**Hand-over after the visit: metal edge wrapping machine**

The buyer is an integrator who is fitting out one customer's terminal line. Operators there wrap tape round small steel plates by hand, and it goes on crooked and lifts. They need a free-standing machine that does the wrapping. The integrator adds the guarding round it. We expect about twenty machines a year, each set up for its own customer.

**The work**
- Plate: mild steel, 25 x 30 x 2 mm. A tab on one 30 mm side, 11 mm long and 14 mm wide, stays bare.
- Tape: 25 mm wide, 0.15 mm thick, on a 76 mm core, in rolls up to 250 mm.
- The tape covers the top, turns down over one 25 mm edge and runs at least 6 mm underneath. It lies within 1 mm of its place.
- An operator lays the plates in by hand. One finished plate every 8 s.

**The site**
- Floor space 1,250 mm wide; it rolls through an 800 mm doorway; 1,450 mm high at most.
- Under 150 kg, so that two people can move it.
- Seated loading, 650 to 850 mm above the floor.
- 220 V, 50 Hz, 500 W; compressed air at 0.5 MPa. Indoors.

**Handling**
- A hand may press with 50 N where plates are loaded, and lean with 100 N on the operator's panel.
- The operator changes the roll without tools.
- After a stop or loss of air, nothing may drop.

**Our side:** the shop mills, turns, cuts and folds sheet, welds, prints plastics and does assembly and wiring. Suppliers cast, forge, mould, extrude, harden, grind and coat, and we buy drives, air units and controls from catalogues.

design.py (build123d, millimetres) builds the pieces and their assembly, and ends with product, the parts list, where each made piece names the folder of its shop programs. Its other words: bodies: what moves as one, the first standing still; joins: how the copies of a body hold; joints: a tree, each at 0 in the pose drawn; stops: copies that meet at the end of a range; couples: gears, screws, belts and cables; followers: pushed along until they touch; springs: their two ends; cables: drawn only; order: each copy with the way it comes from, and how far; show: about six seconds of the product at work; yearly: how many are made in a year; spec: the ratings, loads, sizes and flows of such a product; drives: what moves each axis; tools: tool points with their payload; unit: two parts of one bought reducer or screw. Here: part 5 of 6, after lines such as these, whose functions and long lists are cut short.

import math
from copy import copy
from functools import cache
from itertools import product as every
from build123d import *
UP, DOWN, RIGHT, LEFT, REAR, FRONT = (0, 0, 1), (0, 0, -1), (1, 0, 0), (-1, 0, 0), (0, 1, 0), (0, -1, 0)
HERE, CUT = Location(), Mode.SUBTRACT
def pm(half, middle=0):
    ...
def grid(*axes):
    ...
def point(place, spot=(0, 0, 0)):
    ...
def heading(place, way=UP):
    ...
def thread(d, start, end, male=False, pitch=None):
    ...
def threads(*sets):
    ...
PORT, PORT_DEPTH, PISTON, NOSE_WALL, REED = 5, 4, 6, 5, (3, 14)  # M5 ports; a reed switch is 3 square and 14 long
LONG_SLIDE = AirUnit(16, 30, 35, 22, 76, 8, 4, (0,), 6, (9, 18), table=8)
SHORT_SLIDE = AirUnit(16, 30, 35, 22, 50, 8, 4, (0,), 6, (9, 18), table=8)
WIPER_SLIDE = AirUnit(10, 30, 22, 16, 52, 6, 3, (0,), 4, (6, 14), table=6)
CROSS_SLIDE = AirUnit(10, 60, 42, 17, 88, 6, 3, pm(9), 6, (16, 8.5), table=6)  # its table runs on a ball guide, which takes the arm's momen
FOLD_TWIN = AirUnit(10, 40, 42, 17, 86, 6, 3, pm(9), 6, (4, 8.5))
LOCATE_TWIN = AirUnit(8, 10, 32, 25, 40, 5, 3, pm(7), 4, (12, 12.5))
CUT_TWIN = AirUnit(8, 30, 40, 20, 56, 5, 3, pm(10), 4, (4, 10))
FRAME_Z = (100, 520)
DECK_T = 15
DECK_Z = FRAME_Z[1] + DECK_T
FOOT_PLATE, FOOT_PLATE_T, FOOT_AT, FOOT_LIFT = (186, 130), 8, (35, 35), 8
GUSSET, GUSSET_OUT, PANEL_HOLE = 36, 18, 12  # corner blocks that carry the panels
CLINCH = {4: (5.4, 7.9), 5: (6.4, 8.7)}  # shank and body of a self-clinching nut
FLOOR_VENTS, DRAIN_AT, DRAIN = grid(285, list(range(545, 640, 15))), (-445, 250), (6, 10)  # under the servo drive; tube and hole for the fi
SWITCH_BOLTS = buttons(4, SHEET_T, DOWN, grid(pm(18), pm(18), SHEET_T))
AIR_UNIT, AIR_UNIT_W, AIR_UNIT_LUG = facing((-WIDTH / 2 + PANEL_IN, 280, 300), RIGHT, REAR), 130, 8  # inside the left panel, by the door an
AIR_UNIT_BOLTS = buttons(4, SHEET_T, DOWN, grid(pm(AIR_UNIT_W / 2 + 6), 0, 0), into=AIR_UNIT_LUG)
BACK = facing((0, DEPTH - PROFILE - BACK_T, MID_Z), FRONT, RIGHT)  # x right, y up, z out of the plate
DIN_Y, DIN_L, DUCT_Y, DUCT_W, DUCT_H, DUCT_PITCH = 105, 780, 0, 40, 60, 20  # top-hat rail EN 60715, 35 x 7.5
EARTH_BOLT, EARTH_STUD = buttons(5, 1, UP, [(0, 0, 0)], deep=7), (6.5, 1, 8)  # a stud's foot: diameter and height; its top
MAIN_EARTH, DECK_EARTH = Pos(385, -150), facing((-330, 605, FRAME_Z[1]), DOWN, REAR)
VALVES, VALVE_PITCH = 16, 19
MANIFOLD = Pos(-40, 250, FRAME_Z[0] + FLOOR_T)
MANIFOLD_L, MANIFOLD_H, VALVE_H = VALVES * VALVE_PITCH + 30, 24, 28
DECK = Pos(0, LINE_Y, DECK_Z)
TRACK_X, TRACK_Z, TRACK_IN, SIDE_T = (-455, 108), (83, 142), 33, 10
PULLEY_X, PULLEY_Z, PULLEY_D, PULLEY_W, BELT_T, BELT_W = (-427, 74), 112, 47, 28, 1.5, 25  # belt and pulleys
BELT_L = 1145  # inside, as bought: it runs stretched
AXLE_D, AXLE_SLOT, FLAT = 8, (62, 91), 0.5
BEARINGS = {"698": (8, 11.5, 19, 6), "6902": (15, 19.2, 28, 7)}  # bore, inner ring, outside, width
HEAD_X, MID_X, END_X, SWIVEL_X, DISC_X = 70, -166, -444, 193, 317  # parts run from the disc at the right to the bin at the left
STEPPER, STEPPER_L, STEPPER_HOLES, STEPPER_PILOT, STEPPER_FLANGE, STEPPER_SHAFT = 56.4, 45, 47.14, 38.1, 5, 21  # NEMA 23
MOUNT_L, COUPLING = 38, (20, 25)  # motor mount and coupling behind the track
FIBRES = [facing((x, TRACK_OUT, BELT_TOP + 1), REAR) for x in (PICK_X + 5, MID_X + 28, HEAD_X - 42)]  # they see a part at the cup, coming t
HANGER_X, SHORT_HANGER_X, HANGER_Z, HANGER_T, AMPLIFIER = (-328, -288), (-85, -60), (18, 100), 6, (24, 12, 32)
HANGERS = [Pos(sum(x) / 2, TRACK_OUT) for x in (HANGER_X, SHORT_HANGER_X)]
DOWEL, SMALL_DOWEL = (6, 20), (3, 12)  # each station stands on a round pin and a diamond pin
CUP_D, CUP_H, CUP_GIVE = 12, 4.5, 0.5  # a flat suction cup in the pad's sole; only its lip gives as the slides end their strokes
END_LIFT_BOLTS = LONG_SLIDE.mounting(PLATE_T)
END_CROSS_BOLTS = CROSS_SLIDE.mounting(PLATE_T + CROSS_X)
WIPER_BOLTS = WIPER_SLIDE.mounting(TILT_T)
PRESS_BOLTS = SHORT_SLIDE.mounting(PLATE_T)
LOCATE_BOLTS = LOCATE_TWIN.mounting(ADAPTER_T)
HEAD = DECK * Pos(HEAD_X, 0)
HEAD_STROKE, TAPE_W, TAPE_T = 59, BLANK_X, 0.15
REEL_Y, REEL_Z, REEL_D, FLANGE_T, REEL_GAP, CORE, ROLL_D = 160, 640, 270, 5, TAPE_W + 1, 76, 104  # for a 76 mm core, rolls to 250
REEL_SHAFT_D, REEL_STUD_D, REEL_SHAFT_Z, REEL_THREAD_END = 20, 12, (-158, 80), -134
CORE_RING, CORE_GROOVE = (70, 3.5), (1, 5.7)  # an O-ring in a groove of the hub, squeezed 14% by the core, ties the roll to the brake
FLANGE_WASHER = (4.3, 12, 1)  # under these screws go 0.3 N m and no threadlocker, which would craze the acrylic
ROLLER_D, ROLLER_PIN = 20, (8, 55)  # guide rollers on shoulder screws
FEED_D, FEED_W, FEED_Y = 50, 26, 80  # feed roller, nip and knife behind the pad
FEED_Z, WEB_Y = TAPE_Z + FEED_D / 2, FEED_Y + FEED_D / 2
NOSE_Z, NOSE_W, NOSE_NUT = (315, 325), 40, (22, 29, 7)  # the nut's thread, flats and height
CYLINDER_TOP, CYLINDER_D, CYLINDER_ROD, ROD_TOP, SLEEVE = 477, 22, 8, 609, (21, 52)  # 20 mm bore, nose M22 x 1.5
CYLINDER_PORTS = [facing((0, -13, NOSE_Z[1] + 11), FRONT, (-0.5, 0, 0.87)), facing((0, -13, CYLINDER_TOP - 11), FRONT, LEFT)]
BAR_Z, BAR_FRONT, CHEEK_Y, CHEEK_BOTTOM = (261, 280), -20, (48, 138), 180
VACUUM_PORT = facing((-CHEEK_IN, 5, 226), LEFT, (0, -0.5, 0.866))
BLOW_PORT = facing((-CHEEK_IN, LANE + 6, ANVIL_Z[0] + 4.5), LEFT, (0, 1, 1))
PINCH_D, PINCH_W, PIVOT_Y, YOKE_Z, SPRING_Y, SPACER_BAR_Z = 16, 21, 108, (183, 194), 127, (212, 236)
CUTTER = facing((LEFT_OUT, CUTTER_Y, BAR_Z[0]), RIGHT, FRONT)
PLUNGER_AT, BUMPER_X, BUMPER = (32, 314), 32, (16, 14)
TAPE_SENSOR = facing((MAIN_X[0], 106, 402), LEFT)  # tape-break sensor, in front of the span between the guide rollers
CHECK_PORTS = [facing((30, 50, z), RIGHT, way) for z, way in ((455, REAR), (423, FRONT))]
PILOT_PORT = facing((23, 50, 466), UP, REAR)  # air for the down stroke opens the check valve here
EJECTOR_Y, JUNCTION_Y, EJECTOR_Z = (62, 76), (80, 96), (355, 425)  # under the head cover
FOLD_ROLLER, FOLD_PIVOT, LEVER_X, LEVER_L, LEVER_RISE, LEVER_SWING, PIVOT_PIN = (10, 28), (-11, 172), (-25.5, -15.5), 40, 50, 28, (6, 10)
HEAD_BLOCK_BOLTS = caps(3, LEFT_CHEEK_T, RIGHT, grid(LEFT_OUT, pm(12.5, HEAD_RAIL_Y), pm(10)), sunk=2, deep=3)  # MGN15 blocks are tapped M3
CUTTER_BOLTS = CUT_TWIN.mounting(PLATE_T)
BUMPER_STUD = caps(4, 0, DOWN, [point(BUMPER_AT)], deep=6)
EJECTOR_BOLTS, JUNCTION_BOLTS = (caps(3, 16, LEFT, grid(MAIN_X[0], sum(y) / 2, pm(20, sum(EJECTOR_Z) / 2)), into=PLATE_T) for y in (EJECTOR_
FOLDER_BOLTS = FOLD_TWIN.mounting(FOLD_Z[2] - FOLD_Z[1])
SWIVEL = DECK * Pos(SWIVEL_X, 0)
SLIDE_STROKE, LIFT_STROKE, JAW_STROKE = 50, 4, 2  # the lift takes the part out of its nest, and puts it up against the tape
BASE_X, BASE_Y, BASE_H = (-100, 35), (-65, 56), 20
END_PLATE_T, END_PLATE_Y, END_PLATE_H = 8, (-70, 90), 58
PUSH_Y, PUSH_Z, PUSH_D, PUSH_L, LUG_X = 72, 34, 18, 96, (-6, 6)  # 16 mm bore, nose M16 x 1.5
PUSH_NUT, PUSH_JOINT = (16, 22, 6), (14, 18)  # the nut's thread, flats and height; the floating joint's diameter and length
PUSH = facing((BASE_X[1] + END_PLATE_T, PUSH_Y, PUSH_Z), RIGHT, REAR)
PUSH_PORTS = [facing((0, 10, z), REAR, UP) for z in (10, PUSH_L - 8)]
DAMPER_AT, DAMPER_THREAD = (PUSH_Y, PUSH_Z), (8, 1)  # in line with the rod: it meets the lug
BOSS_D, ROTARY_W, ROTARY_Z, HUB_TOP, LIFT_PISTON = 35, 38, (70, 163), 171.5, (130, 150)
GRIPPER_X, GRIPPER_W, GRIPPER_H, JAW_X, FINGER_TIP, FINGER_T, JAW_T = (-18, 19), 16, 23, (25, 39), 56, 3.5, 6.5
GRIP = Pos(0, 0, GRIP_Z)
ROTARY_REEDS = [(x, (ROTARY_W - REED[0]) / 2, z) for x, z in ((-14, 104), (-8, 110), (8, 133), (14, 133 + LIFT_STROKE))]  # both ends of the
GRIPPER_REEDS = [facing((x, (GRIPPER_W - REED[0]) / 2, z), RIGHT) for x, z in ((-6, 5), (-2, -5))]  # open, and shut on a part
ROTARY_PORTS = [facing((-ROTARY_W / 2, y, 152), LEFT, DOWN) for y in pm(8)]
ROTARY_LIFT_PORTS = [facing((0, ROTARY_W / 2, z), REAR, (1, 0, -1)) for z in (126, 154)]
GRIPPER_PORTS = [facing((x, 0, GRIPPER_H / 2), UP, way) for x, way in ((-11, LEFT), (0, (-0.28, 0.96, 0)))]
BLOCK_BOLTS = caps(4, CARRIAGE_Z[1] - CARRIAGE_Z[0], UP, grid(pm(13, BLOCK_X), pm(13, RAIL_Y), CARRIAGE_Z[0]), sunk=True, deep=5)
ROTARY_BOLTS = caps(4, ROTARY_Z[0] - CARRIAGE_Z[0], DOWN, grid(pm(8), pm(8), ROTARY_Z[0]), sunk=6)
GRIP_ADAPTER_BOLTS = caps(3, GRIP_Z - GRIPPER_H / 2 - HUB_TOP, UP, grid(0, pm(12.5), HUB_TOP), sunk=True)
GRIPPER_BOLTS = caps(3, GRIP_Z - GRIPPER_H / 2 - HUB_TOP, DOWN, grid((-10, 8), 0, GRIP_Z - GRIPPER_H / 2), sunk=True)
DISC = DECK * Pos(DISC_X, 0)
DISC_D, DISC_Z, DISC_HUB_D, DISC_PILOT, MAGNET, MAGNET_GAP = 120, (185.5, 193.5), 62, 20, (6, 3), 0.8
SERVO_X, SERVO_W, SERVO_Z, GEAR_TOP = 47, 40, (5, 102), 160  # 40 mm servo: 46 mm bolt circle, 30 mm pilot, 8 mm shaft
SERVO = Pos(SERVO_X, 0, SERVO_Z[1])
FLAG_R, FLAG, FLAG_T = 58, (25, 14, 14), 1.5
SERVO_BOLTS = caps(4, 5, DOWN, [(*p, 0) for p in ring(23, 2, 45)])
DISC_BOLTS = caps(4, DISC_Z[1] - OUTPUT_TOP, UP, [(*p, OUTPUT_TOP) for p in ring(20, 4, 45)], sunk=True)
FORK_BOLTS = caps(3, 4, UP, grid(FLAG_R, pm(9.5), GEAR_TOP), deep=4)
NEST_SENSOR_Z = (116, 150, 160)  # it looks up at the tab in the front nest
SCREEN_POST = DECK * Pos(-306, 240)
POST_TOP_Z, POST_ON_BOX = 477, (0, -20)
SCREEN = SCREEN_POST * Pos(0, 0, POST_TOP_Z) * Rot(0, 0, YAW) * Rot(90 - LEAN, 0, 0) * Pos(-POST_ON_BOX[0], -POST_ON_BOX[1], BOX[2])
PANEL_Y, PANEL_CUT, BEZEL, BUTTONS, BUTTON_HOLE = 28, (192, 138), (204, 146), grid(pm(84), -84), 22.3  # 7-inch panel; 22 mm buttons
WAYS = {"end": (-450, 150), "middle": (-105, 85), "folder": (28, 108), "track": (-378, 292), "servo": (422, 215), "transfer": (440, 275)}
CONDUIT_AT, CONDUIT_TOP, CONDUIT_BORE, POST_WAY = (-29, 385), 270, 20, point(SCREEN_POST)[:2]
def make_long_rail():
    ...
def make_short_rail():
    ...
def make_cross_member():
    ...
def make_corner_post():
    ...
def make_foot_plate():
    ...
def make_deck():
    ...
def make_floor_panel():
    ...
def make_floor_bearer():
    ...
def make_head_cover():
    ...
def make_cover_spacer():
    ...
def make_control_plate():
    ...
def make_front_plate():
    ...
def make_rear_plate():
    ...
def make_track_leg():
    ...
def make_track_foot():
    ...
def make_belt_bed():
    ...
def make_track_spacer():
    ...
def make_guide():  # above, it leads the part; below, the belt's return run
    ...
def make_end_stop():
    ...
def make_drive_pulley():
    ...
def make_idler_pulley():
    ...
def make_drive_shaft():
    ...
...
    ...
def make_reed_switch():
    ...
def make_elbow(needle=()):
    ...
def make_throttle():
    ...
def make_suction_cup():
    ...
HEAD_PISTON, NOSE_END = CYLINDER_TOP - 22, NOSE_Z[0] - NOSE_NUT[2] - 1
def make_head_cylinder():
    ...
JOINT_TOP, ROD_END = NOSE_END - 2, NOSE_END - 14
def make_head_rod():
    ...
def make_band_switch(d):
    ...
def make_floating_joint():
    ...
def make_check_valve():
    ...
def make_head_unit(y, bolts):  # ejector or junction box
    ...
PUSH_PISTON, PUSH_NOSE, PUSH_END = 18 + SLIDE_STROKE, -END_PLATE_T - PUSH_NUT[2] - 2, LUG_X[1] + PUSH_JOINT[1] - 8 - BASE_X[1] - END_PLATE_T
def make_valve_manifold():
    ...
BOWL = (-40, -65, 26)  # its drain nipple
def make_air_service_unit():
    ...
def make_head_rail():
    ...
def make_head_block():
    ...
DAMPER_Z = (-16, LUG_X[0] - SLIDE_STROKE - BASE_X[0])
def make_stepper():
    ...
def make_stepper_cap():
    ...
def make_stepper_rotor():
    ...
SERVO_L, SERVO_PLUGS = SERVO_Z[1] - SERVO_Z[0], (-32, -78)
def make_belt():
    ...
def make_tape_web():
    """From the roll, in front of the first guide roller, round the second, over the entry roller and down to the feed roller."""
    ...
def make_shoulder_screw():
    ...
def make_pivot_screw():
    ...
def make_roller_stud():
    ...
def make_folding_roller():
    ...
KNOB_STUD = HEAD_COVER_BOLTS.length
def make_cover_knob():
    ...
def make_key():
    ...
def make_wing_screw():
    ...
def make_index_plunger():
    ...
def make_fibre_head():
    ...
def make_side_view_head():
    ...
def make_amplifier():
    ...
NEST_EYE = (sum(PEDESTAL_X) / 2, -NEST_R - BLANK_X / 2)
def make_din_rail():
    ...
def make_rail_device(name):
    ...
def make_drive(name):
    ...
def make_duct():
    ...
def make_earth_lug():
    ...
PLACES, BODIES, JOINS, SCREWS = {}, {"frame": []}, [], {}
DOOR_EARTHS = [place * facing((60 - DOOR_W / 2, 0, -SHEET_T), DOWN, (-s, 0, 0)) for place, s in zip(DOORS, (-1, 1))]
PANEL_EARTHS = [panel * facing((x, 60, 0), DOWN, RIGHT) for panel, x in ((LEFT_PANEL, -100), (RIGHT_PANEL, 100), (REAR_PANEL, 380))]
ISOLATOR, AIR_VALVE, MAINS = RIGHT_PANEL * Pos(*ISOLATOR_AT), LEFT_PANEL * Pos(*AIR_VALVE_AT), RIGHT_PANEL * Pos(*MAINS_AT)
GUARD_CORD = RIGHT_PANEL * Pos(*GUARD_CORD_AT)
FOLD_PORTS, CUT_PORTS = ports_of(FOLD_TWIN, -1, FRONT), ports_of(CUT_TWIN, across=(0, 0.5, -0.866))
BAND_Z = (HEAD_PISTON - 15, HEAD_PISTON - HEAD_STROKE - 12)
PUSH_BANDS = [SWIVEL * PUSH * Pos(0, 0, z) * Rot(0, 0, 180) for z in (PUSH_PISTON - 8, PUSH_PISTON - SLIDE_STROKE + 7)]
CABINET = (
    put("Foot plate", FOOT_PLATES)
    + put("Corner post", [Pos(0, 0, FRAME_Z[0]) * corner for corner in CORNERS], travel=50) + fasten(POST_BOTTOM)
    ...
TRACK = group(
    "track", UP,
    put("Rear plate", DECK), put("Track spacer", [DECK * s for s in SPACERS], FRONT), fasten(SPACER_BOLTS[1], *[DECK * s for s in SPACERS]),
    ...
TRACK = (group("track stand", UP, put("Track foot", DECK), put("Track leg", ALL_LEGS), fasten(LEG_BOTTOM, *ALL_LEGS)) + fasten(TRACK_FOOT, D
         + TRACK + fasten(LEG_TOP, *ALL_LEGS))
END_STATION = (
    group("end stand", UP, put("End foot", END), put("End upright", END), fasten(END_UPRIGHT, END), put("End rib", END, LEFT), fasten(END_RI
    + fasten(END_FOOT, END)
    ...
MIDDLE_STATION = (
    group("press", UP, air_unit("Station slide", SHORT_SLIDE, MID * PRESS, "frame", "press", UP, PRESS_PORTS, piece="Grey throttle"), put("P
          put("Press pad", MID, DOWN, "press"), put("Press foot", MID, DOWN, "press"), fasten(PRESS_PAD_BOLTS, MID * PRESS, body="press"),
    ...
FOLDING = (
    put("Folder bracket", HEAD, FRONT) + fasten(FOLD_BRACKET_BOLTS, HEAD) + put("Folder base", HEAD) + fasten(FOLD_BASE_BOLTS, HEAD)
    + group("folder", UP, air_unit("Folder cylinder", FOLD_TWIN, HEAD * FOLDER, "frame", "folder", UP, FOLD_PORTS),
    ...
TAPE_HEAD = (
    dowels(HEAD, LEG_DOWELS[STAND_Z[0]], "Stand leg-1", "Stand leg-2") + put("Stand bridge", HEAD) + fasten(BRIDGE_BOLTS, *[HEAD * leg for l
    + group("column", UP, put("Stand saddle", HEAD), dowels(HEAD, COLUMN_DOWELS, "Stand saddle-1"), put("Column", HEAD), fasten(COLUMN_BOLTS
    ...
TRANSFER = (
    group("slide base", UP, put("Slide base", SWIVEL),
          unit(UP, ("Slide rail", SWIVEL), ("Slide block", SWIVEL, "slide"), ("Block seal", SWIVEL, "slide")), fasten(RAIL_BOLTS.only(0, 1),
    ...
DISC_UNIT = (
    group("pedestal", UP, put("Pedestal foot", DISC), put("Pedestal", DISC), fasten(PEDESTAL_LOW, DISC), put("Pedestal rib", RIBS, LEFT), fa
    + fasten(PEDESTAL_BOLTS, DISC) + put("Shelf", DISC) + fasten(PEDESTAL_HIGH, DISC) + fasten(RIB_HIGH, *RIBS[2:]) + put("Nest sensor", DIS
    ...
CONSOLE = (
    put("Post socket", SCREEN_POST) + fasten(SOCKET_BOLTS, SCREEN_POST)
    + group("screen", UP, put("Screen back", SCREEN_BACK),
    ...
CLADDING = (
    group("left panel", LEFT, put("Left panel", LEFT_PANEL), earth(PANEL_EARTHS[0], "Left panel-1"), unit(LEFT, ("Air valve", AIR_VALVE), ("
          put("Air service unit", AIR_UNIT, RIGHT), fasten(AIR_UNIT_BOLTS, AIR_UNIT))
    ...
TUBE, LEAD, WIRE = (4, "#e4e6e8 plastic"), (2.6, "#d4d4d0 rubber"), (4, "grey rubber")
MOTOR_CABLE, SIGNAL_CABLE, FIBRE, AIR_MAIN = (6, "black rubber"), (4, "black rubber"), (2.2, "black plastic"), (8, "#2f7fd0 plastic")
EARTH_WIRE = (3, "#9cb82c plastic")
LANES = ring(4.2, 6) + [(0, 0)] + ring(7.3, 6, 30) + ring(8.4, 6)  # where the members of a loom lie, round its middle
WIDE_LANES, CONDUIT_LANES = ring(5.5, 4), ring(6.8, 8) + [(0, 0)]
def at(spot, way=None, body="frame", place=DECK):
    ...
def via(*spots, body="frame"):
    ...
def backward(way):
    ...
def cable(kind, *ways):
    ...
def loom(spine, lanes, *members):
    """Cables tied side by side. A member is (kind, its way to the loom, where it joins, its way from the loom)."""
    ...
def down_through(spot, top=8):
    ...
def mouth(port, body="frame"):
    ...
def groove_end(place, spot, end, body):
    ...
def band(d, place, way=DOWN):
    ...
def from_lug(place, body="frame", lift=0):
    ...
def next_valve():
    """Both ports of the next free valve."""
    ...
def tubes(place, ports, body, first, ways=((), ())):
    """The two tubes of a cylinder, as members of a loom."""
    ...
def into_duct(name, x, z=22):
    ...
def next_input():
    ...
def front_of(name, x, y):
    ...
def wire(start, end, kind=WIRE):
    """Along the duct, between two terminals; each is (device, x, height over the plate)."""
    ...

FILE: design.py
# tape head: the junction box gathers its sensors
HEAD_VALVE = next_valve()
EJECTOR_FOOT, JUNCTION_FOOT = ([[at((x, y, EJECTOR_Z[0]), UP, place=HEAD)] for x, y in grid((-61, -54), ys)] for ys in (sum(EJECTOR_Y) / 2, (83, 88, 93)))
UNDER_COVER = [[at((x, 48, 279), REAR), at((x, y, 305), UP)] for x, y in ((16, 67), (11, 76), (6, 76))]
loom([at((*CONDUIT_AT, DECK_Z + CONDUIT_TOP + 4), DOWN, place=HERE)] + down_through(CONDUIT_AT)[1:], CONDUIT_LANES,
     (TUBE, mouth(HEAD * CYLINDER_PORTS[1]) + via((18, -16, 462), (0, 2, 410), (-18, 28, 336), (-34, 100, 306), (-32, 176, 312)), 0, HEAD_VALVE[0]),
     (TUBE, mouth(HEAD * CHECK_PORTS[0]) + via((106, 125, 432), (70, 184, 356), (0, 194, 336)), 0, HEAD_VALVE[1]),
     (TUBE, mouth(HEAD * PILOT_PORT) + via((100, 135, 452), (72, 192, 368), (0, 200, 342)), 0, HEAD_VALVE[0]),
     *[(TUBE, mouth(HEAD * CUTTER * port, "carriage") + via(*slack, body="carriage") + via(*rise), 0, valve) for port, valve, slack, rise in zip(
         CUT_PORTS, next_valve(), (((-38, 4, 216), (-66, 70, 236)), ((-54, 22, 232), (-64, 90, 262))), (((-70, 150, 288), (-48, 186, 304)), ((-56, 170, 304),)))],
     (TUBE, mouth(HEAD * BLOW_PORT, "carriage") + via((30, 46, 222), (-10, 80, 232), body="carriage") + via((-62, 150, 262), (-58, 180, 306)), 0, next_valve()[0]),
     (TUBE, backward(EJECTOR_FOOT[0]) + via((6, 84, 288), (-14, 130, 268), (-56, 160, 282), (-48, 186, 306)), 0, next_valve()[0]),
     ((5, "#c8452c rubber"), backward(JUNCTION_FOOT[2]) + via((4, 96, 284), (-40, 130, 266), (-76, 176, 274), (-56, 196, 304)), 0, next_input()),
     ((6, "grey rubber"), [at((120, 108.2, FEED_Z), REAR, "carriage")] + via((116, 150, 200), (84, 172, 168), body="carriage") + via((10, 174, 170), (-58, 170, 218), (-82, 184, 292), (-54, 196, 316)), 0,
      front_of("Stepper driver", 100, -55)))
cable(TUBE, mouth(HEAD * CYLINDER_PORTS[0]), via((46, -16, 384), (45, 2, 412), (64, 17.5, 421), (90, 15, 423)), backward(mouth(HEAD * CHECK_PORTS[1])))
cable(TUBE, mouth(HEAD * VACUUM_PORT, "carriage"), via((42, -20, 276), (24, -8, 310), body="carriage"), UNDER_COVER[0], EJECTOR_FOOT[1])
for z, way, foot in zip(BAND_Z, UNDER_COVER[1:], (3, 0)):
    cable(LEAD, band(CYLINDER_D, HEAD * Pos(0, 0, z)), via((36, -4, z - 24), (10, 6, z - 58), (5, 22, 296)), way, JUNCTION_FOOT[foot])
for spot, bend, loop, foot in zip(CUT_TWIN.switches(), ((-36, 24, 238), (-36, 58, 238)),  # each lead hangs in a loop, which takes up the head's stroke
                                  (((-46, 56, 208), (-20, 76, 236), (1, 76, 305)), ((-44, 90, 208), (-20, 98, 240), (-2, 86, 305))), (1, 4)):
    cable(LEAD, groove_end(HEAD * CUTTER, spot, CUT_TWIN.tail - 4, "carriage"), via(bend, body="carriage"), via(*loop), JUNCTION_FOOT[foot])
cable(LEAD, *[[at((-57, sum(y) / 2, EJECTOR_Z[1]), way, place=HEAD)] for y, way in ((EJECTOR_Y, UP), (JUNCTION_Y, DOWN))])  # the vacuum switch

# transfer unit and disc
loom(via((192, 52, 100), body="slide") + via((270, 74, 138), (350, 85, 140), (424, 86, 104)) + down_through(WAYS["transfer"], 20), LANES,
     *tubes(SWIVEL, ROTARY_PORTS, "slide", 0, (((162, 2, 104), (166, 36, 90)), ((164, 24, 108),))),
     *[(TUBE, mouth(SWIVEL * GRIP * port, "swivel") + via(*turning, body="swivel") + via((182, 56, 180), (164, 60, 122), body="slide"), 0, valve)
       for port, valve, turning in zip(GRIPPER_PORTS, next_valve(), (((146, -4, 192),), ((164, 32, 214), (150, 2, 196))))],
     *tubes(SWIVEL, ROTARY_LIFT_PORTS, "slide", 1, (((228, 42, 106),), ((230, 46, 130),))),
     *tubes(SWIVEL * PUSH, PUSH_PORTS, "frame", 4, (((310, 88, 56), (410, 88, 60)), ((410, 78, 54),))),
     *[(LEAD, groove_end(SWIVEL, spot, ROTARY_Z[0] - 1, "slide") + via((182 + spot[0], 30, 60), (166 + spot[0] / 2, 48, 78), body="slide"), 0, next_input()) for spot in ROTARY_REEDS],
     *[(LEAD, groove_end(SWIVEL * GRIP * place, (0, 0, 0), GRIPPER_X[0] - 3 - place.position.X, "swivel") + via((152, -6, 182 + place.position.Z), body="swivel") + via((182, 52, 172), (168, 62, 120), body="slide"), 0, next_input())
       for place in GRIPPER_REEDS],
     *[(LEAD, band(PUSH_D, place, UP) + via(*way), 4, next_input()) for place, way in zip(PUSH_BANDS, (((400, 94, 44),), ((298, 96, 34), (400, 100, 42))))])
loom(down_through(WAYS["servo"], 3), WIDE_LANES,
     (MOTOR_CABLE, [at((SERVO_W / 2 + 9, 0, SERVO_PLUGS[0]), RIGHT, place=DISC * SERVO)] + via((420, 14, 56)), 0, front_of("Servo drive", 300, -110)),
     ((5, "black rubber"), [at((SERVO_W / 2 + 9, 0, SERVO_PLUGS[1]), RIGHT, place=DISC * SERVO)], 0, front_of("Servo drive", 300, -30)),
     ((3, "black rubber"), [at((FLAG_R, 13, GEAR_TOP + 2), REAR, place=DISC)] + via((378, 34, 152), (396, 38, 70)), 0, next_input()),
     ((3, "white rubber"), [at((*NEST_EYE, NEST_SENSOR_Z[0]), DOWN, place=DISC)] + via((336, -62, 72), (380, -54, 20), (436, -42, 5), (458, -8, 12), (440, 16, 22)), 0, next_input()))

# track: the left amplifier serves the fibre at the cup and the tape sensor, the right one the other two fibres
FIBRE_PORTS = [[at((x, HANGER_T + AMPLIFIER[1] / 2, 50 + AMPLIFIER[2]), DOWN, place=DECK * HANGERS[k])] for k, x in ((0, -8), (1, -8), (1, 8), (0, 8))]
AMPLIFIER_FEET = [[at((0, HANGER_T + AMPLIFIER[1] / 2, 50), DOWN, place=DECK * place)] for place in HANGERS]
loom(down_through(WAYS["track"], 3), WIDE_LANES,
     (MOTOR_CABLE, [at((PULLEY_X[0], 112, PULLEY_Z - STEPPER / 2), DOWN)] + via((-398, 108, 48)), 0, front_of("Stepper driver", -60, -55)),
     (SIGNAL_CABLE, AMPLIFIER_FEET[0] + via((-326, 70, 28), (-366, 92, 26)), 0, next_input()),
     ((4, "#d4d4d0 rubber"), AMPLIFIER_FEET[1] + [at((x, 80, 3), LEFT) for x in (-130, -310)] + via((-354, 98, 22)), 0, next_input()))
for place, end in zip(FIBRES, FIBRE_PORTS):
    cable(FIBRE, [at((0, 0, 8), UP, place=DECK * place)], via(((place.position.X + end[0][1].X) / 2, 72, 122)), end)
cable(FIBRE, [at((0, 0, 8), UP, place=HEAD * TAPE_SENSOR)], via((-8, 114, 378), (2, 118, 330), (8, 120, 280), (10, 170, 236), (10, 206, 190), (10, 204, 90), (0, 176, 18)),
      [at((x, 140, 2), LEFT) for x in (-60, -170)], via((-232, 112, 36), (-254, 84, 108), (-284, 62, 122)), FIBRE_PORTS[3])

# screen, inside its post
IN_POST = [at((0, 0, POST_TOP_Z + 16), DOWN, place=SCREEN_POST)] + down_through(POST_WAY)[1:]
loom(IN_POST, WIDE_LANES,
     ((5, "grey rubber"), [at((POST_ON_BOX[0], 26, -30), DOWN, place=SCREEN)], 0, into_duct("PLC", -140)),
     *[(WIRE, [at((x, y, -42), DOWN, place=SCREEN)] + [at(spot, place=SCREEN) for spot in ((0.85 * x, y + 22, -58), (0.5 * x, 8, -48))], 0, into_duct("Safety relay", slot, 44))
       for (x, y), slot in zip(BUTTONS, (140, 160))])

# mains and air into the cabinet, and the wiring of the control plate
MAINS_CORD, CORES_3 = (7.5, "black rubber"), (5, "black rubber")
cable(MAINS_CORD, [at(spot, place=HERE) for spot in ((470, 900, 4), (550, 720, 30), (584, 580, 170))], [at((0, 0, z), DOWN, place=MAINS) for z in (30, -30)])
cable(CORES_3, [at((0, 0, -30), DOWN, place=MAINS), at((430, 330, 330), place=HERE), at((0, -6, -30), UP, place=ISOLATOR)])
cable(CORES_3, [at(spot, place=HERE) for spot in ((500, 900, 4), (580, 720, 34), (596, 590, 214))], [at((0, 0, z), DOWN, place=GUARD_CORD) for z in (30, -30)],
      [at((360, 540, 280), place=HERE)], into_duct("Safety relay", 180, 44))  # to the switches of the integrator's guard; as thick as the three-core cable, but with four cores, two for each channel
cable(EARTH_WIRE, [at((0, 0, -30), DOWN, place=MAINS), at((0, 45, 20), place=BACK * MAIN_EARTH)], backward(from_lug(BACK * MAIN_EARTH)))
cable(EARTH_WIRE, from_lug(DECK_EARTH), [at(spot, place=HERE) for spot in ((-280, 602, 480), (-270, 545, 400))], next_input())
for place, s, body in zip(DOOR_EARTHS, (-1, 1), ("left door", "right door")):  # with a loop for the door's swing
    cable(EARTH_WIRE, from_lug(place, body, EARTH_STUD[1]), [at((s * 375, 30, 220), body=body, place=HERE)],
          [at(spot, place=HERE) for spot in ((s * 395, 80, 195), (s * 420, 120, 290), (s * 400, 420, 440), (s * 60 - 270, 500, 380))], next_input())
for place, way in zip(PANEL_EARTHS, ([(-470, 470, 310)], [(470, 460, 320), (300, 480, 400), (-150, 500, 370)], [(-400, 686, 316), (-427, 662, 302), (-420, 590, 298)])):
    cable(EARTH_WIRE, from_lug(place, lift=EARTH_STUD[1]), [at(spot, place=HERE) for spot in way], next_input())
cable(CORES_3, [at((0, 6, -30), DOWN, place=ISOLATOR), at((400, 330, 400), place=HERE)], into_duct("Breaker", 360))
AIR_PORTS = [at((x, 0, BOWL[2]), RIGHT, place=AIR_UNIT) for x in pm(AIR_UNIT_W / 2)]
cable(AIR_MAIN, [at((0, 0, -30), DOWN, place=AIR_VALVE), at((-440, 140, 390), place=HERE), at((-464, 150, 320), place=HERE), AIR_PORTS[0]])
cable(AIR_MAIN, [AIR_PORTS[1], at((-440, 400, 250), place=HERE), at((-320, 300, 130), place=HERE), at((-MANIFOLD_L / 2, 0, 12), RIGHT, place=MANIFOLD)])
cable((DRAIN[0], "clear"), [at(BOWL, FRONT, place=AIR_UNIT)], [at((*DRAIN_AT, FRAME_Z[0] + z), DOWN, place=HERE) for z in (20, -20)])
for spot, end in (((14, 58, 25), into_duct("Safety relay", 160)), ((48, 48, 25), next_input())):  # dump valve and pressure switch
    cable(WIRE, [at(spot, REAR, place=AIR_UNIT), at((-420, 400 + spot[0], 400), place=HERE)], end)
cable((8, "grey rubber"), [at((0, 68, MANIFOLD_H + 18), REAR, place=MANIFOLD)], into_duct("PLC", -100, 30))  # the valves' coils, and the cup's vacuum switch
for start, end in (
        (("Breaker", 340, 22), ("Mains filter", 300, 22)), (("Mains filter", 280, 22), ("Contactor", 240, 22)), (("Mains filter", 260, 34), ("Power supply", 120, 34)),
        (("Contactor", 220, 46), ("Servo drive", 300, 46)), (("Power supply", 80, 22), ("Fuse block", 40, 22)), (("Fuse block", 40, 14), ("Contactor", 200, 14)),
        (("Fuse block", 20, 22), ("PLC", 0, 22)), (("Fuse block", 40, 36), ("Safety relay", 140, 52)), (("Fuse block", 20, 36), ("Terminal strip", -200, 16)),
        (("Safety relay", 180, 28), ("Contactor", 220, 28)), (("Contactor", 200, 28), ("Stepper driver", 140, 28)), (("Contactor", 240, 14), ("Stepper driver", -20, 14)),
        (("PLC", -20, 46), ("Servo drive", 280, 46)), (("PLC", -40, 28), ("Stepper driver", 60, 28)), (("PLC", -60, 16), ("Stepper driver", -100, 16))):
    wire(start, end)
wire(("Terminal strip", -180, 28), ("PLC", -120, 28), (8, "grey rubber"))


# ================================================================ pieces
def made(names, material, finish, **more):
    return {name: {"folder": name.lower().replace(" ", "_"), "material": material, "finish": finish, **more} for name in names.split(", ")}


def bought(name, material, finish, grams, held=(), **more):
    return {"bought": name, "material": material, "finish": finish, "grams": grams, **({"threads": list(held)} if held else {}), **more}


def male(d, z0, z1, pitch=None):
    return [thread(d, (0, 0, z0), (0, 0, z1), True, pitch)]


def female(d, z0, z1):
    return [thread(d, (0, 0, z0), (0, 0, z1))]


def air_pieces(name, sold_as, u, mounting, grams, finish="aluminium"):
    sold_as = f"{sold_as}, {u.bore} mm bore, {u.stroke} mm stroke"
    return {f"{name} body": bought(sold_as, ALU, finish, grams[0], port_threads(ports_of(u) + ports_of(u, -1)) + (threads(mounting) if u.table else [])),
            f"{name} slider": bought(sold_as, ALU, "aluminium", grams[1], threads(u.tooling(0)))}


ALU, STEEL, INOX, PALE, BLACK, ZINC = "aluminium 6061-T6", "mild steel S235", "stainless steel 304", "#c9cac8 anodised aluminium", "black plastic", "zinc steel"
BRUSHED, DARK, BAKELITE, GREY = "#7a766c stainless steel", "#1e1e20 anodised aluminium", "#9a3a22 plastic", "light grey plastic"
CASTER, HINGE_SET, FOOT_SET = "swivel caster, 65 mm nylon wheel", "profile hinge 44 x 44", "levelling foot 80 mm, M12"
STEPPER_SET, SERVO_SET = "stepper motor NEMA 23, 24 V 2.8 A, 0.7 N m", "AC servo motor 40 mm, 220 V 100 W, 0.32 N m, with encoder"
TABLE_SET = "gearbox 10:1 with clamp input (hollow rotary table, 60 frame)"
HEAD_SET, PUSH_SET = "adjustable-stroke air cylinder, 20 mm bore, with two reed switches", "round air cylinder, 16 mm bore, 50 mm stroke, with two reed switches"
ROTARY_SET, GRIPPER_SET = f"pneumatic swivel and lift actuator, 16 mm bore, 180 degrees, 1 N m, {LIFT_STROKE} mm stroke", "rack and pinion finger cylinder (parallel air gripper), 10 mm bore, with spring that keeps it shut"
HEAD_GUIDE, SLIDE_GUIDE, TOUCH = "linear guide MGN15 x 170, two blocks", "linear guide EG15 x 133, one block", "clamp-in touch panel 7 inch, 24 V 7 W"
START_SET, STOP_SET = "clamp-in push button switch 22 mm, 24 V", "clamp-in emergency stop switch 22 mm, two channels, 24 V"
ISOLATOR_SET, AIR_VALVE_SET = "isolator switch, two poles, 250 V 20 A", "lockable air shut-off valve G1/4"

PIECES = {
    **made("Corner post, Long rail, Short rail, Cross member", "aluminium 6063-T6", PALE),
    **made("Long strip, Short strip, Post strip, Middle strip, End strip", "PVC", BLACK),
    **made("Foot plate", STEEL, ZINC, threads=[thread(12, (*FOOT_AT, -FOOT_PLATE_T / 2), (*FOOT_AT, FOOT_PLATE_T / 2))]),
    **made("Floor panel, Control plate", "galvanised steel DX51D", ZINC), **made("Floor bearer", STEEL, ZINC), **made("Door", "stainless steel 430", BRUSHED),
    **made("Left panel, Right panel, Rear panel, Side cover, Head cover, Chute, Scrap bin, Screen box, Screen back, Hatch, Home flag", INOX, BRUSHED), **made("Screen post", INOX, "chrome"),
    **made("Deck, Cover spacer, Front plate, Rear plate, Track leg, Track foot, Belt bed, Track spacer, Drive pulley, Idler pulley, Axle collar, Motor mount, Load fence, Hanger, Short hanger, "
           "End foot, End upright, End rib, Cross bracket, Reach arm, Tilt plate, Middle upright, Press arm, Press foot, Gate bracket, Gate adapter, Locator, "
           "Folder bracket, Folder base, Folder yoke, Fold lever, Stand leg, Stand bridge, Stand saddle, Column, Head plate, Reel arm, Reel housing, Bearing spacer, Reel hub, Reel collar, "
           "Face plate, Nose plate, Valve post, Left cheek, Tamp block, Tamp pad, Tape guide, Feed roller, Spring bar, Pinch yoke, Cutter bracket, Stop block, "
           "Slide base, Slide end plate, Carriage plate, Rod lug, Swivel boss, Grip adapter, Pedestal foot, Pedestal, Pedestal rib, Shelf, Disc hub, Disc", ALU, "aluminium"),
    **made("Buffer plate", ALU, "aluminium", threads=[thread(DAMPER_THREAD[0], (BASE_X[0], *DAMPER_AT), (BASE_X[0] - END_PLATE_T, *DAMPER_AT), pitch=DAMPER_THREAD[1])]),
    **made("Post socket, Plunger bracket, Right cheek, Knife holder", ALU, DARK), **made("Knife guard", "acetal (POM)", BLACK),
    **made("Guide, End stop, Chute lip, Wiper pad, Press pad", "phenolic laminate", BAKELITE), **made("Guide roller, Entry roller", "PTFE", "white plastic"),
    **made("Drive shaft, Idler axle, Finger", "stainless steel 303", "stainless steel"), **made("Reel shaft", "stainless steel 303", "stainless steel", threads=male(REEL_STUD_D, REEL_SHAFT_Z[0], REEL_THREAD_END)),
    **made("Brake disc", "steel C45", "blackened steel"), **made("Knife", "tool steel O1", "steel"), **made("Anvil", ALU, "dark grey paint"),
    **made("Friction washer", "felt", "dark grey felt"), **made("Finger pad", "rubber NBR", "black rubber"),
    **made("Brake spring", "spring steel", "#8c1626 paint"), **made("Pinch spring, Fold spring", "spring steel", "steel"), **made("Inner flange, Outer flange", "acrylic", "#1c2250 plastic"),
    **{name: {"bought": f"{STANDARDS[head]} M{d}x{length}", "finish": "blackened steel" if head in ("Cap", "Set") else ZINC} for name, (head, d, length) in SCREWS.items()},
    **{f"Dowel {size}": {"bought": f"ISO2338 {size}"} for size in ("6x20", "5x40", "4x26", "3x12")}, "Diamond pin": bought("diamond locating pin 6 x 20, hardened", "bearing steel 100Cr6", "steel", 3.6),
    **{f"Bearing {size} {side} ring": {"bought": f"BEARING {size}"} for size in BEARINGS for side in ("inner", "outer")},
    **{f"Clinch nut M{d}": {"bought": f"CLINCH M{d}"} for d in CLINCH},
    **{f"T-nut M{d}": bought(f"T-nut M{d} with spring ball, slot 8", STEEL, ZINC, 10, female(d, *T_NUT_Z[::-1])) for d in (5, 6, 8)},
    "Foot nut": {"bought": "ISO4035 M12"}, "Brake nut": {"bought": "ISO7040 M12"}, "Brake washer": {"bought": "ISO7089 M12"}, "Magnet": {"bought": f"MAGNET {MAGNET[0]}x{MAGNET[1]}"},
    "Damper nut": {"bought": "ISO4035 M8x1"}, "Core ring": {"bought": f"ORING {CORE_RING[0]}x{CORE_RING[1]}"}, "Flange washer": bought("large washer ISO 7093 M4, nylon", "PA6", "white plastic", 0.1),

    **{f"Nose nut M{d}": bought(f"cylinder nose nut M{d} x 1.5", STEEL, ZINC, grams, female(d, 0, height)) for (d, _, height), grams in ((NOSE_NUT, 19), (PUSH_NUT, 10))},
    "Earth nut": {"bought": "ISO4032 M5"}, "Earth stud": bought("weld stud ISO 13918 PT M5 x 8", INOX, "stainless steel", 1.4, male(EARTH_BOLT.d, *EARTH_STUD[1:])),
    "Cable gland": {"bought": "GLAND M16", "finish": BLACK}, "Gland nut": bought("gland lock nut M16 x 1.5", "PA6", BLACK, 2, female(16, 0, 5)),
    "Slot connector": bought("inner corner clamp connector, slot 8", "zinc", ZINC, 35),
    "Corner block": bought("clamp-in corner block for panels, slot 8", "aluminium A380", "aluminium", 70, [thread(5, (PANEL_HOLE, PANEL_HOLE, GUSSET_OUT), (PANEL_HOLE, PANEL_HOLE, -8))]),
    "Caster fork": bought(CASTER, STEEL, ZINC, 380), "Caster wheel": bought(CASTER, "PA6", "#e6e0c4 plastic", 120),
    "Levelling foot": bought(FOOT_SET, STEEL, "chrome", 380, male(12, *FOOT_STEM)), "Foot pad": bought(FOOT_SET, "PA6", "#ee7a48 plastic", 30),
    "Hinge post leaf": bought(HINGE_SET, "zinc", "black paint", 30), "Hinge door leaf": bought(HINGE_SET, "zinc", "black paint", 28),
    "Handle": bought("snap-in recessed pull 39 x 102", "ABS", "#c8ccd0 plastic", 18), "Door catch": bought("magnetic door catch, 40 N", "PA6", BLACK, 25),
    "Grommet": bought("snap bushing 30 mm", "PA6", GREY, 4), "Drain grommet": bought("grommet 6 x 10", "rubber NBR", "black rubber", 0.5),
    "Cover knob": bought(f"star knob 20 mm, stud M5 x {KNOB_STUD}", "PA6", BLACK, 10, male(5, 0, -KNOB_STUD)),
    "Conduit": bought("corrugated conduit 28 mm with fitting M24 x 1.5", "PA6", BLACK, 60, male(24, 0, -DECK_T)), "Conduit cuff": bought("conduit end sleeve 28 mm", "rubber NBR", "#d9722c rubber", 3),
    **air_pieces("End lift", "slide table air cylinder", LONG_SLIDE, END_LIFT_BOLTS, (170, 90)), **air_pieces("Station slide", "compact slide table air cylinder", SHORT_SLIDE, PRESS_BOLTS, (115, 70)),
    **air_pieces("Wiper slide", "slide table air cylinder", WIPER_SLIDE, WIPER_BOLTS, (55, 35)), **air_pieces("Cross cylinder", "slide table air cylinder with ball guide, twin", CROSS_SLIDE, END_CROSS_BOLTS, (160, 100)),
    **air_pieces("Folder cylinder", "twin-rod air cylinder", FOLD_TWIN, FOLDER_BOLTS, (130, 40)), **air_pieces("Locator cylinder", "twin-rod air cylinder", LOCATE_TWIN, LOCATE_BOLTS, (80, 20)),
    **air_pieces("Cutter cylinder", "twin-rod air cylinder", CUT_TWIN, CUTTER_BOLTS, (110, 25), DARK),
    "Reed switch": bought("reed switch 24 V, clamp-in, with two-core lead", "PA6", BLACK, 0.3),
    "Throttle": bought("elbow throttle valve M5 for 4 mm tube", "PA6", BLACK, 8, male(PORT, 0, 0.5 - PORT_DEPTH)),
    "Grey throttle": bought("elbow throttle valve M5 for 4 mm tube, grey", "PA6", GREY, 8, male(PORT, 0, 0.5 - PORT_DEPTH)),
    "Elbow": bought("push-in elbow M5 for 4 mm tube", "PA6", GREY, 5, male(PORT, 0, 0.5 - PORT_DEPTH)),
    "Head cylinder": bought(HEAD_SET, INOX, "stainless steel", 190, male(NOSE_NUT[0], NOSE_END, NOSE_Z[1]) + port_threads(CYLINDER_PORTS)),
    "Head cylinder rod": bought(HEAD_SET, INOX, "chrome", 190, male(CYLINDER_ROD, ROD_END, JOINT_TOP)), "Cylinder switch": bought(HEAD_SET, "PA6", "dark grey plastic", 8),
    "Floating joint": bought("floating rod joint M8", STEEL, ZINC, 110, male(8, BAR_Z[1], BAR_Z[1] - JOINT_STUD.length) + female(CYLINDER_ROD, JOINT_TOP, ROD_END - 2)),
    "Bumper": bought("urethane bumper 16 x 14, stud M4", "TPU", "#2f78c4 rubber", 4, male(BUMPER_STUD.d, 0, BUMPER_STUD.length)),
    "Suction cup": bought(f"flat suction cup {CUP_D} mm, stud M5", "rubber NBR", "black rubber", 2, male(PORT, 0, 0.5 - PORT_DEPTH)),
    "Check valve": bought("pilot check valve M5 with bleed button", ALU, "aluminium", 45, port_threads([*CHECK_PORTS, PILOT_PORT])),
    "Vacuum ejector": bought("vacuum ejector with vacuum switch 24 V, 1 mm nozzle, 24 litres a minute", "PA6", "dark grey plastic", 35), "Junction box": bought("sensor junction box, six ports, 24 V", "PA6 V0", BLACK, 30),
    "Push cylinder": bought(PUSH_SET, INOX, "stainless steel", 70, male(PUSH_NUT[0], 0, PUSH_NOSE) + port_threads(PUSH_PORTS)),
    "Push joint": bought("floating rod joint M6", STEEL, ZINC, 20, male(6, 0, LUG_X[0] - LUG_X[1]) + female(6, PUSH_JOINT[1], PUSH_JOINT[1] - 10)),
    "Push cylinder rod": bought(PUSH_SET, INOX, "chrome", 30, male(6, PUSH_END, PUSH_END + 10)), "Push cylinder switch": bought(PUSH_SET, "PA6", "dark grey plastic", 7),
    "Rotary actuator": bought(ROTARY_SET, ALU, "aluminium", 380, threads(ROTARY_BOLTS) + port_threads(ROTARY_PORTS + ROTARY_LIFT_PORTS)), "Rotary actuator piston": bought(ROTARY_SET, ALU, "aluminium", 10),
    "Rotary actuator table": bought(ROTARY_SET, INOX, "stainless steel", 70, threads(GRIP_ADAPTER_BOLTS)),
    "Gripper": bought(GRIPPER_SET, ALU, "aluminium", 45, threads(GRIPPER_BOLTS.on(GRIP.inverse())) + port_threads(GRIPPER_PORTS)), "Gripper jaw": bought(GRIPPER_SET, INOX, "stainless steel", 7),
    "Valve manifold": bought(f"manifold with {VALVES} solenoid valves 5/2, 24 V 2.5 W each, one with ejector and vacuum switch, five with pilot check block and bleed button", ALU, "aluminium", 3150),
    "Air service unit": bought("filter regulator G1/4 with soft-start dump valve and pressure switch, 24 V", ALU, "aluminium", 900, threads(AIR_UNIT_BOLTS)),
    "Air valve": bought(AIR_VALVE_SET, ALU, "aluminium", 160, threads(SWITCH_BOLTS)), "Air valve knob": bought(AIR_VALVE_SET, "PA6", "#e8822c plastic", 25),
    "Head rail": bought(HEAD_GUIDE, "bearing steel 100Cr6", "steel", 180), "Head block": bought(HEAD_GUIDE, "bearing steel 100Cr6", "steel", 59, threads(HEAD_BLOCK_BOLTS)),
    "Slide rail": bought(SLIDE_GUIDE, "bearing steel 100Cr6", "blackened steel", 166), "Slide block": bought(SLIDE_GUIDE, "bearing steel 100Cr6", "steel", 135, threads(BLOCK_BOLTS)),
    "Block seal": bought(SLIDE_GUIDE, "acetal (POM)", "#2470b8 plastic", 14), "Damper": bought("shock absorber M8 x 1", STEEL, "blackened steel", 15, male(DAMPER_THREAD[0], DAMPER_Z[0], DAMPER_Z[1] - 6, DAMPER_THREAD[1])),
    "Stepper motor": bought(STEPPER_SET, STEEL, "black paint", 420), "Stepper end cap": bought(STEPPER_SET, "aluminium A380", "aluminium", 50), "Stepper rotor": bought(STEPPER_SET, STEEL, "steel", 130),
    "Servo motor": bought(SERVO_SET, ALU, "black paint", 400), "Servo rotor": bought(SERVO_SET, STEEL, "steel", 100),
    "Table housing": bought(TABLE_SET, ALU, "black paint", 480, threads(SERVO_BOLTS.on(SERVO), FORK_BOLTS)),
    "Table output": bought(TABLE_SET, STEEL, "steel", 240, threads(DISC_BOLTS)), "Table input": bought(TABLE_SET, STEEL, "steel", 80),
    "Coupling": bought("clamp-type beam coupling 8 x 8", ALU, "aluminium", 16), "Belt": bought(f"endless flat conveyor belt {BELT_W} x {BELT_L}", "TPU", "dark green rubber", 50),
    "Pivot screw": bought("shoulder screw ISO 7379 6 x 10", STEEL, "steel", 6, male(5, 0, -9.5)), "Roller stud": bought("cantilever shaft 5 x 25, thread M4", INOX, "stainless steel", 6, male(4, LEVER_X[1], LEVER_X[1] - 8)),
    "Folding roller": bought(f"urethane roller {FOLD_ROLLER[0]} x {FOLD_ROLLER[1]}, bushed", "TPU", "white plastic", 3), "Pinch roller": bought("silicone roller 16 x 21, bushed", "silicone", "white rubber", 7),
    "Shoulder screw": bought("shoulder screw ISO 7379 8 x 55", STEEL, "steel", 28, male(6, 0, -11)), "Key": bought("parallel key DIN 6885 A 4 x 4 x 12", "steel C45", "steel", 1.4),
    "Wing screw": bought("wing screw DIN 316 M5 x 22", STEEL, "blackened steel", 9, male(5, 0, 22)), "Index plunger": bought("index plunger M8 with rest position, pin 5 x 8", "PA6", BLACK, 22, male(8, 0, -22)),
    "Tape roll": bought("roll of tape, 25 mm on a 76 mm core", "PET", "#79aee2 plastic", 110, prop=True), "Tape web": bought("tape 25 mm", "PET", "#79aee2 plastic", 4, prop=True, flexible=True),
    "Fibre sensor": bought("fibre-optic sensor head M4", INOX, "stainless steel", 3, male(4, 0, 0.5 - SIDE_T)), "Sensor amplifier": bought("fibre sensor amplifier, two channels, 24 V", "ABS", "grey plastic", 40),
    "Nest sensor": bought("photoelectric sensor with background suppression, 24 V", "ABS", "dark grey plastic", 20),
    "Home sensor": bought("fork light sensor 24 V", "PC", BLACK, 6), "Tape sensor": bought("fibre-optic sensor head M4 with side-view sleeve", INOX, "stainless steel", 3, male(4, 0, 0.5 - SIDE_T)),
    "DIN rail": bought("top-hat rail 35 x 7.5", STEEL, ZINC, 260), "Wiring duct": bought(f"slotted wiring duct {DUCT_W} x {DUCT_H}", "PVC", "grey plastic", 260), "Earth lug": bought("earth ring terminal M5", "copper", "brass", 2),
    "Breaker": bought("clip-on circuit breaker with RCD, two poles, 230 V C6, IP20", "PA6 V0", "white plastic", 280), "Mains filter": bought("clip-on mains filter 250 V 6 A, IP20", STEEL, ZINC, 300),
    "Contactor": bought("clip-on contactor 9 A, coil 24 V, IP20", "PA6 V0", "dark grey plastic", 480), "Safety relay": bought("clip-on safety relay, two channels, 24 V", "PA6 V0", "yellow plastic", 300),
    "Power supply": bought("clip-on power supply 220 V to 24 V 10 A, 240 W, IP20", ALU, "aluminium", 1000), "PLC": bought("clip-on PLC 24 V, 40 inputs, 24 outputs, three pulse outputs", "ABS V0", GREY, 700),
    "Fuse block": bought("clip-on fuse terminals 24 V: 6.3 A, 3.15 A, 1 A and 1 A", "PA6 V0", "grey plastic", 70),
    "Terminal strip": bought("clip-on terminal strip, 34 three-wire sensor ways and 6 earth terminals", "PA6 V0", "grey plastic", 520), "Servo drive": bought("servo drive 220 V 100 W, 3 A peak, IP20", "ABS V0", "dark grey plastic", 900),
    "Stepper driver": bought("stepper driver 24 V 4.2 A", ALU, "black paint", 280),
    "Touch panel": bought(TOUCH, "ABS V0", "#b4b8b8 plastic", 480), "Touch glass": bought(TOUCH, "glass", "#4c545e plastic", 70),
    "Start button body": bought(START_SET, "PA6 V0", BLACK, 35), "Start button": bought(START_SET, "PC", "#94182c plastic", 8),
    "Stop button body": bought(STOP_SET, "PA6 V0", "#d8b060 plastic", 50), "Stop button": bought(STOP_SET, "PC", "#b01830 plastic", 14),
    "Isolator": bought(ISOLATOR_SET, "PA6 V0", "#eda048 plastic", 150, threads(SWITCH_BOLTS)), "Isolator knob": bought(ISOLATOR_SET, "PA6 V0", "#c0302c plastic", 20),
    "Isolator shroud": bought("push-on terminal shroud, IP20", "PA6 V0", "yellow plastic", 12),
}


# ================================================================ axes
def joint(name, kind, on, place, way, reach=None, **more):
    """The body that moves has the joint's name."""
    return {"name": name, "type": kind, "on": on, "moves": name, "at": point(place), "axis": heading(place, way), **({"range": reach} if reach else {}), **more}


def stroke(name, on, u, place, out=0):
    return joint(name, "slide", on, place * Pos(0, u.height / 2), UP, [-out, u.stroke - out])


def drive(name, by, rated, speed, peak=None):
    return {"joint": name, "by": by, "rated": rated, "peak": peak or round(1.2 * rated, 2), "speed": speed}  # air: 0.5 MPa, 0.6 at most


def air_drive(name, piece, u, k=1, speed=200):
    return drive(name, [f"{piece} body-{k}", f"{piece} slider-{k}"], u.newtons, speed)


TAPE_CUT = 40  # 30 on top of the part, 2 down its edge and 8 under it
PART_PITCH = round(360 * (HEAD_X - MID_X) / (math.pi * (PULLEY_D + BELT_T)))  # the drive pulley's turn from one station to the next


def fed(length):
    """The turns of the rollers and the reel for a length of tape."""
    wheels = {"feed roller": FEED_D, "reel": ROLL_D, "guide roller 1": ROLLER_D, "guide roller 2": -ROLLER_D, "entry roller": ROLLER_D}
    return {name: round(360 * length / (math.pi * d)) for name, d in wheels.items()}


def copies(name, shape):
    return [place * shape for place in PLACES[name]]


if __name__ == "__main__":
    assembly = Compound(children=[
        *copies("Foot plate", make_foot_plate()),  # Foot plate
        *copies("Corner post", make_corner_post()),  # Corner post
        *copies("T-nut M5", make_t_nut(5)),  # T-nut M5
        *copies("Short rail", make_short_rail()),  # Short rail
        *copies("T-nut M8", make_t_nut(8)),  # T-nut M8
        *copies("Corner block", make_corner_block()),  # Corner block
        *copies("T-nut M6", make_t_nut(6)),  # T-nut M6
        *copies("Long rail", make_long_rail()),  # Long rail
        *copies("Floor bearer", make_floor_bearer()),  # Floor bearer
        *copies("Floor panel", make_floor_panel()),  # Floor panel
        *copies("Drain grommet", make_drain_grommet()),  # Drain grommet
        *copies("Clinch nut M4", make_clinch_nut(4)),  # Clinch nut M4
        *copies("Valve manifold", make_valve_manifold()),  # Valve manifold
        *copies("Control plate", make_control_plate()),  # Control plate
        *copies("Clinch nut M5", make_clinch_nut(5)),  # Clinch nut M5
        *copies("DIN rail", make_din_rail()),  # DIN rail
        *copies("Wiring duct", make_duct()),  # Wiring duct
        *copies("Breaker", make_rail_device("Breaker")),  # Breaker
        *copies("Mains filter", make_rail_device("Mains filter")),  # Mains filter
        *copies("Contactor", make_rail_device("Contactor")),  # Contactor
        *copies("Safety relay", make_rail_device("Safety relay")),  # Safety relay
        *copies("Power supply", make_rail_device("Power supply")),  # Power supply
        *copies("Fuse block", make_rail_device("Fuse block")),  # Fuse block
        *copies("PLC", make_rail_device("PLC")),  # PLC
        *copies("Terminal strip", make_rail_device("Terminal strip")),  # Terminal strip
        *copies("Servo drive", make_drive("Servo drive")),  # Servo drive
        *copies("Stepper driver", make_drive("Stepper driver")),  # Stepper driver
        *copies("Air service unit", make_air_service_unit()),  # Air service unit
        *copies("Earth lug", make_earth_lug()),  # Earth lug
        *copies("Slot connector", make_slot_connector()),  # Slot connector
        *copies("Door catch", make_catch()),  # Door catch
        *copies("Caster fork", make_caster_fork()),  # Caster fork
        *copies("Caster wheel", make_caster_wheel()),  # Caster wheel
        *copies("Levelling foot", make_foot()),  # Levelling foot
        *copies("Foot pad", make_round(FOOT_LIFT, [(76, FOOT_LIFT + 6)], edge=1)),  # Foot pad
        *copies("Foot nut", make_nut(12, 18, 6)),  # Foot nut
        *copies("Deck", make_deck()),  # Deck
        *copies("Cross member", make_cross_member()),  # Cross member
        *copies("Dowel 6x20", make_pin(*DOWEL)),  # Dowel 6x20
        *copies("Diamond pin", make_diamond_pin()),  # Diamond pin
        *copies("Grommet", make_grommet()),  # Grommet
        *copies("Stand leg", make_stand_leg()),  # Stand leg
        *copies("Rear plate", make_rear_plate()),  # Rear plate
        *copies("Track spacer", make_track_spacer()),  # Track spacer
        *copies("Belt bed", make_belt_bed()),  # Belt bed
        *copies("Drive shaft", make_drive_shaft()),  # Drive shaft
        *copies("Drive pulley", make_drive_pulley()),  # Drive pulley
        *copies("Bearing 698 outer ring", make_outer_ring(BEARINGS["698"])),  # Bearing 698 outer ring
        *copies("Bearing 698 inner ring", make_inner_ring(BEARINGS["698"])),  # Bearing 698 inner ring
        *copies("Idler pulley", make_idler_pulley()),  # Idler pulley
        *copies("Idler axle", make_idler_axle()),  # Idler axle
        *copies("Axle collar", make_axle_collar()),  # Axle collar
        *copies("Belt", make_belt()),  # Belt
        *copies("Front plate", make_front_plate()),  # Front plate
        *copies("End stop", make_end_stop()),  # End stop
        *copies("Guide", make_guide()),  # Guide
        *copies("Coupling", make_round(0, [COUPLING], AXLE_D, 0.5)),  # Coupling
        *copies("Motor mount", make_motor_mount()),  # Motor mount
        *copies("Stepper motor", make_stepper()),  # Stepper motor
        *copies("Stepper end cap", make_stepper_cap()),  # Stepper end cap
        *copies("Stepper rotor", make_stepper_rotor()),  # Stepper rotor
        *copies("Load fence", make_load_fence()),  # Load fence
        *copies("Fibre sensor", make_fibre_head()),  # Fibre sensor
        *copies("Hanger", make_hanger()),  # Hanger
        *copies("Short hanger", make_short_hanger()),  # Short hanger
        *copies("Sensor amplifier", make_amplifier()),  # Sensor amplifier
        *copies("Chute", make_chute()),  # Chute
        *copies("Chute lip", make_chute_lip()),  # Chute lip
        *copies("Track foot", make_track_foot()),  # Track foot
        *copies("Track leg", make_track_leg()),  # Track leg
        *copies("End foot", make_end_foot()),  # End foot
        *copies("End upright", make_end_upright()),  # End upright
        *copies("End rib", make_end_rib()),  # End rib
        *copies("End lift body", make_air_body(LONG_SLIDE, END_LIFT_BOLTS)),  # End lift body
        *copies("End lift slider", make_air_slider(LONG_SLIDE)),  # End lift slider
        *copies("Reed switch", make_reed_switch()),  # Reed switch
        *copies("Throttle", make_throttle()),  # Throttle
        *copies("Cross bracket", make_cross_bracket()),  # Cross bracket
        *copies("Cross cylinder body", make_air_body(CROSS_SLIDE, END_CROSS_BOLTS)),  # Cross cylinder body
        *copies("Cross cylinder slider", make_air_slider(CROSS_SLIDE)),  # Cross cylinder slider
        *copies("Reach arm", make_reach_arm()),  # Reach arm
        *copies("Wiper slide body", make_air_body(WIPER_SLIDE, WIPER_BOLTS)),  # Wiper slide body
        *copies("Wiper slide slider", make_air_slider(WIPER_SLIDE)),  # Wiper slide slider
        *copies("Grey throttle", make_throttle()),  # Grey throttle
        *copies("Tilt plate", make_tilt_plate()),  # Tilt plate
        *copies("Wiper pad", make_wiper_pad()),  # Wiper pad
        *copies("Suction cup", make_suction_cup()),  # Suction cup
        *copies("Station slide body", make_air_body(SHORT_SLIDE, PRESS_BOLTS)),  # Station slide body
        *copies("Station slide slider", make_air_slider(SHORT_SLIDE)),  # Station slide slider
        *copies("Press arm", make_press_arm()),  # Press arm
        *copies("Press pad", make_press_pad()),  # Press pad
        *copies("Press foot", make_press_foot()),  # Press foot
        *copies("Middle upright", make_middle_upright()),  # Middle upright
        *copies("Gate bracket", make_gate_bracket()),  # Gate bracket
        *copies("Gate adapter", make_gate_adapter()),  # Gate adapter
        *copies("Locator cylinder body", make_air_body(LOCATE_TWIN, LOCATE_BOLTS)),  # Locator cylinder body
        *copies("Locator cylinder slider", make_air_slider(LOCATE_TWIN)),  # Locator cylinder slider
        *copies("Locator", make_locator()),  # Locator
        *copies("Folder bracket", make_folder_bracket()),  # Folder bracket
        *copies("Folder base", make_folder_base()),  # Folder base
        *copies("Folder cylinder body", make_air_body(FOLD_TWIN, FOLDER_BOLTS)),  # Folder cylinder body
        *copies("Folder cylinder slider", make_air_slider(FOLD_TWIN)),  # Folder cylinder slider
        *copies("Folder yoke", make_folder_yoke()),  # Folder yoke
        *copies("Fold spring", make_fold_spring()),  # Fold spring
        *copies("Fold lever", make_fold_lever()),  # Fold lever
        *copies("Pivot screw", make_pivot_screw()),  # Pivot screw
        *copies("Folding roller", make_folding_roller()),  # Folding roller
        *copies("Roller stud", make_roller_stud()),  # Roller stud
        *copies("Stand bridge", make_stand_bridge()),  # Stand bridge
        *copies("Stand saddle", make_stand_saddle()),  # Stand saddle
        *copies("Column", make_column()),  # Column
        *copies("Head plate", make_head_plate()),  # Head plate
        *copies("Head rail", make_head_rail()),  # Head rail
        *copies("Head block", make_head_block()),  # Head block
        *copies("Left cheek", make_left_cheek()),  # Left cheek
        *copies("Dowel 3x12", make_pin(*SMALL_DOWEL)),  # Dowel 3x12
        *copies("Cutter bracket", make_cutter_bracket()),  # Cutter bracket
        *copies("Cutter cylinder body", make_air_body(CUT_TWIN, CUTTER_BOLTS)),  # Cutter cylinder body
        *copies("Cutter cylinder slider", make_air_slider(CUT_TWIN)),  # Cutter cylinder slider
        *copies("Knife holder", make_knife_holder()),  # Knife holder
        *copies("Knife", make_knife()),  # Knife
        *copies("Anvil", make_anvil()),  # Anvil
        *copies("Tape guide", make_tape_guide()),  # Tape guide
        *copies("Knife guard", make_knife_guard()),  # Knife guard
        *copies("Tamp block", make_tamp_block()),  # Tamp block
        *copies("Tamp pad", make_tamp_pad()),  # Tamp pad
        *copies("Elbow", make_elbow()),  # Elbow
        *copies("Floating joint", make_floating_joint()),  # Floating joint
        *copies("Spring bar", make_spring_bar()),  # Spring bar
        *copies("Right cheek", make_right_cheek()),  # Right cheek
        *copies("Feed roller", make_feed_roller()),  # Feed roller
        *copies("Stop block", make_stop_block()),  # Stop block
        *copies("Pinch yoke", make_pinch_yoke()),  # Pinch yoke
        *copies("Pinch roller", make_round(-PINCH_W / 2, [(PINCH_D, PINCH_W / 2)], 4.1, 0.5)),  # Pinch roller
        *copies("Dowel 4x26", make_pin(4, 26)),  # Dowel 4x26
        *copies("Pinch spring", make_pinch_spring()),  # Pinch spring
        *copies("Dowel 5x40", make_pin(5, 40)),  # Dowel 5x40
        *copies("Entry roller", make_entry_roller()),  # Entry roller
        *copies("Face plate", make_face_plate()),  # Face plate
        *copies("Nose plate", make_nose_plate()),  # Nose plate
        *copies("Valve post", make_valve_post()),  # Valve post
        *copies("Check valve", make_check_valve()),  # Check valve
        *copies("Plunger bracket", make_plunger_bracket()),  # Plunger bracket
        *copies("Bumper", make_round(-BUMPER[1], [(BUMPER[0], 0), (BUMPER_STUD.d, BUMPER_STUD.length)])),  # Bumper
        *copies("Index plunger", make_index_plunger()),  # Index plunger
        *copies("Head cylinder", make_head_cylinder()),  # Head cylinder
        *copies("Head cylinder rod", make_head_rod()),  # Head cylinder rod
        *copies("Cylinder switch", make_band_switch(CYLINDER_D)),  # Cylinder switch
        *copies("Nose nut M22", make_nut(*NOSE_NUT)),  # Nose nut M22
        *copies("Guide roller", make_guide_roller()),  # Guide roller
        *copies("Shoulder screw", make_shoulder_screw()),  # Shoulder screw
        *copies("Tape sensor", make_side_view_head()),  # Tape sensor
        *copies("Vacuum ejector", make_head_unit(EJECTOR_Y, EJECTOR_BOLTS)),  # Vacuum ejector
        *copies("Junction box", make_head_unit(JUNCTION_Y, JUNCTION_BOLTS)),  # Junction box
        *copies("Cover spacer", make_cover_spacer()),  # Cover spacer
        *copies("Head cover", make_head_cover()),  # Head cover
        *copies("Cover knob", make_cover_knob()),  # Cover knob
        *copies("Reel arm", make_reel_arm()),  # Reel arm
        *copies("Reel housing", make_reel_housing()),  # Reel housing
        *copies("Bearing 6902 outer ring", make_outer_ring(BEARINGS["6902"])),  # Bearing 6902 outer ring
        *copies("Bearing 6902 inner ring", make_inner_ring(BEARINGS["6902"])),  # Bearing 6902 inner ring
        *copies("Bearing spacer", make_bearing_spacer()),  # Bearing spacer
        *copies("Friction washer", make_friction_washer()),  # Friction washer
        *copies("Reel shaft", make_reel_shaft()),  # Reel shaft
        *copies("Key", make_key()),  # Key
        *copies("Brake disc", make_brake_disc()),  # Brake disc
        *copies("Brake spring", make_brake_spring()),  # Brake spring
        *copies("Brake washer", make_round(0, [(24, 2.5)], 13)),  # Brake washer
        *copies("Brake nut", make_nut(12, 18, 10.8, 3.6)),  # Brake nut
        *copies("Reel hub", make_reel_hub()),  # Reel hub
        *copies("Core ring", make_core_ring()),  # Core ring
        *copies("Inner flange", make_inner_flange()),  # Inner flange
        *copies("Flange washer", make_round(0, [FLANGE_WASHER[1:]], FLANGE_WASHER[0])),  # Flange washer
        *copies("Tape roll", make_round(-TAPE_W / 2, [(ROLL_D, TAPE_W / 2)], CORE)),  # Tape roll
        *copies("Reel collar", make_reel_collar()),  # Reel collar
        *copies("Outer flange", make_outer_flange()),  # Outer flange
        *copies("Wing screw", make_wing_screw()),  # Wing screw
        *copies("Tape web", make_tape_web()),  # Tape web
        *copies("Conduit", make_conduit()),  # Conduit
        *copies("Conduit cuff", make_round(CONDUIT_TOP - 12, [(29, CONDUIT_TOP)], 24.3)),  # Conduit cuff
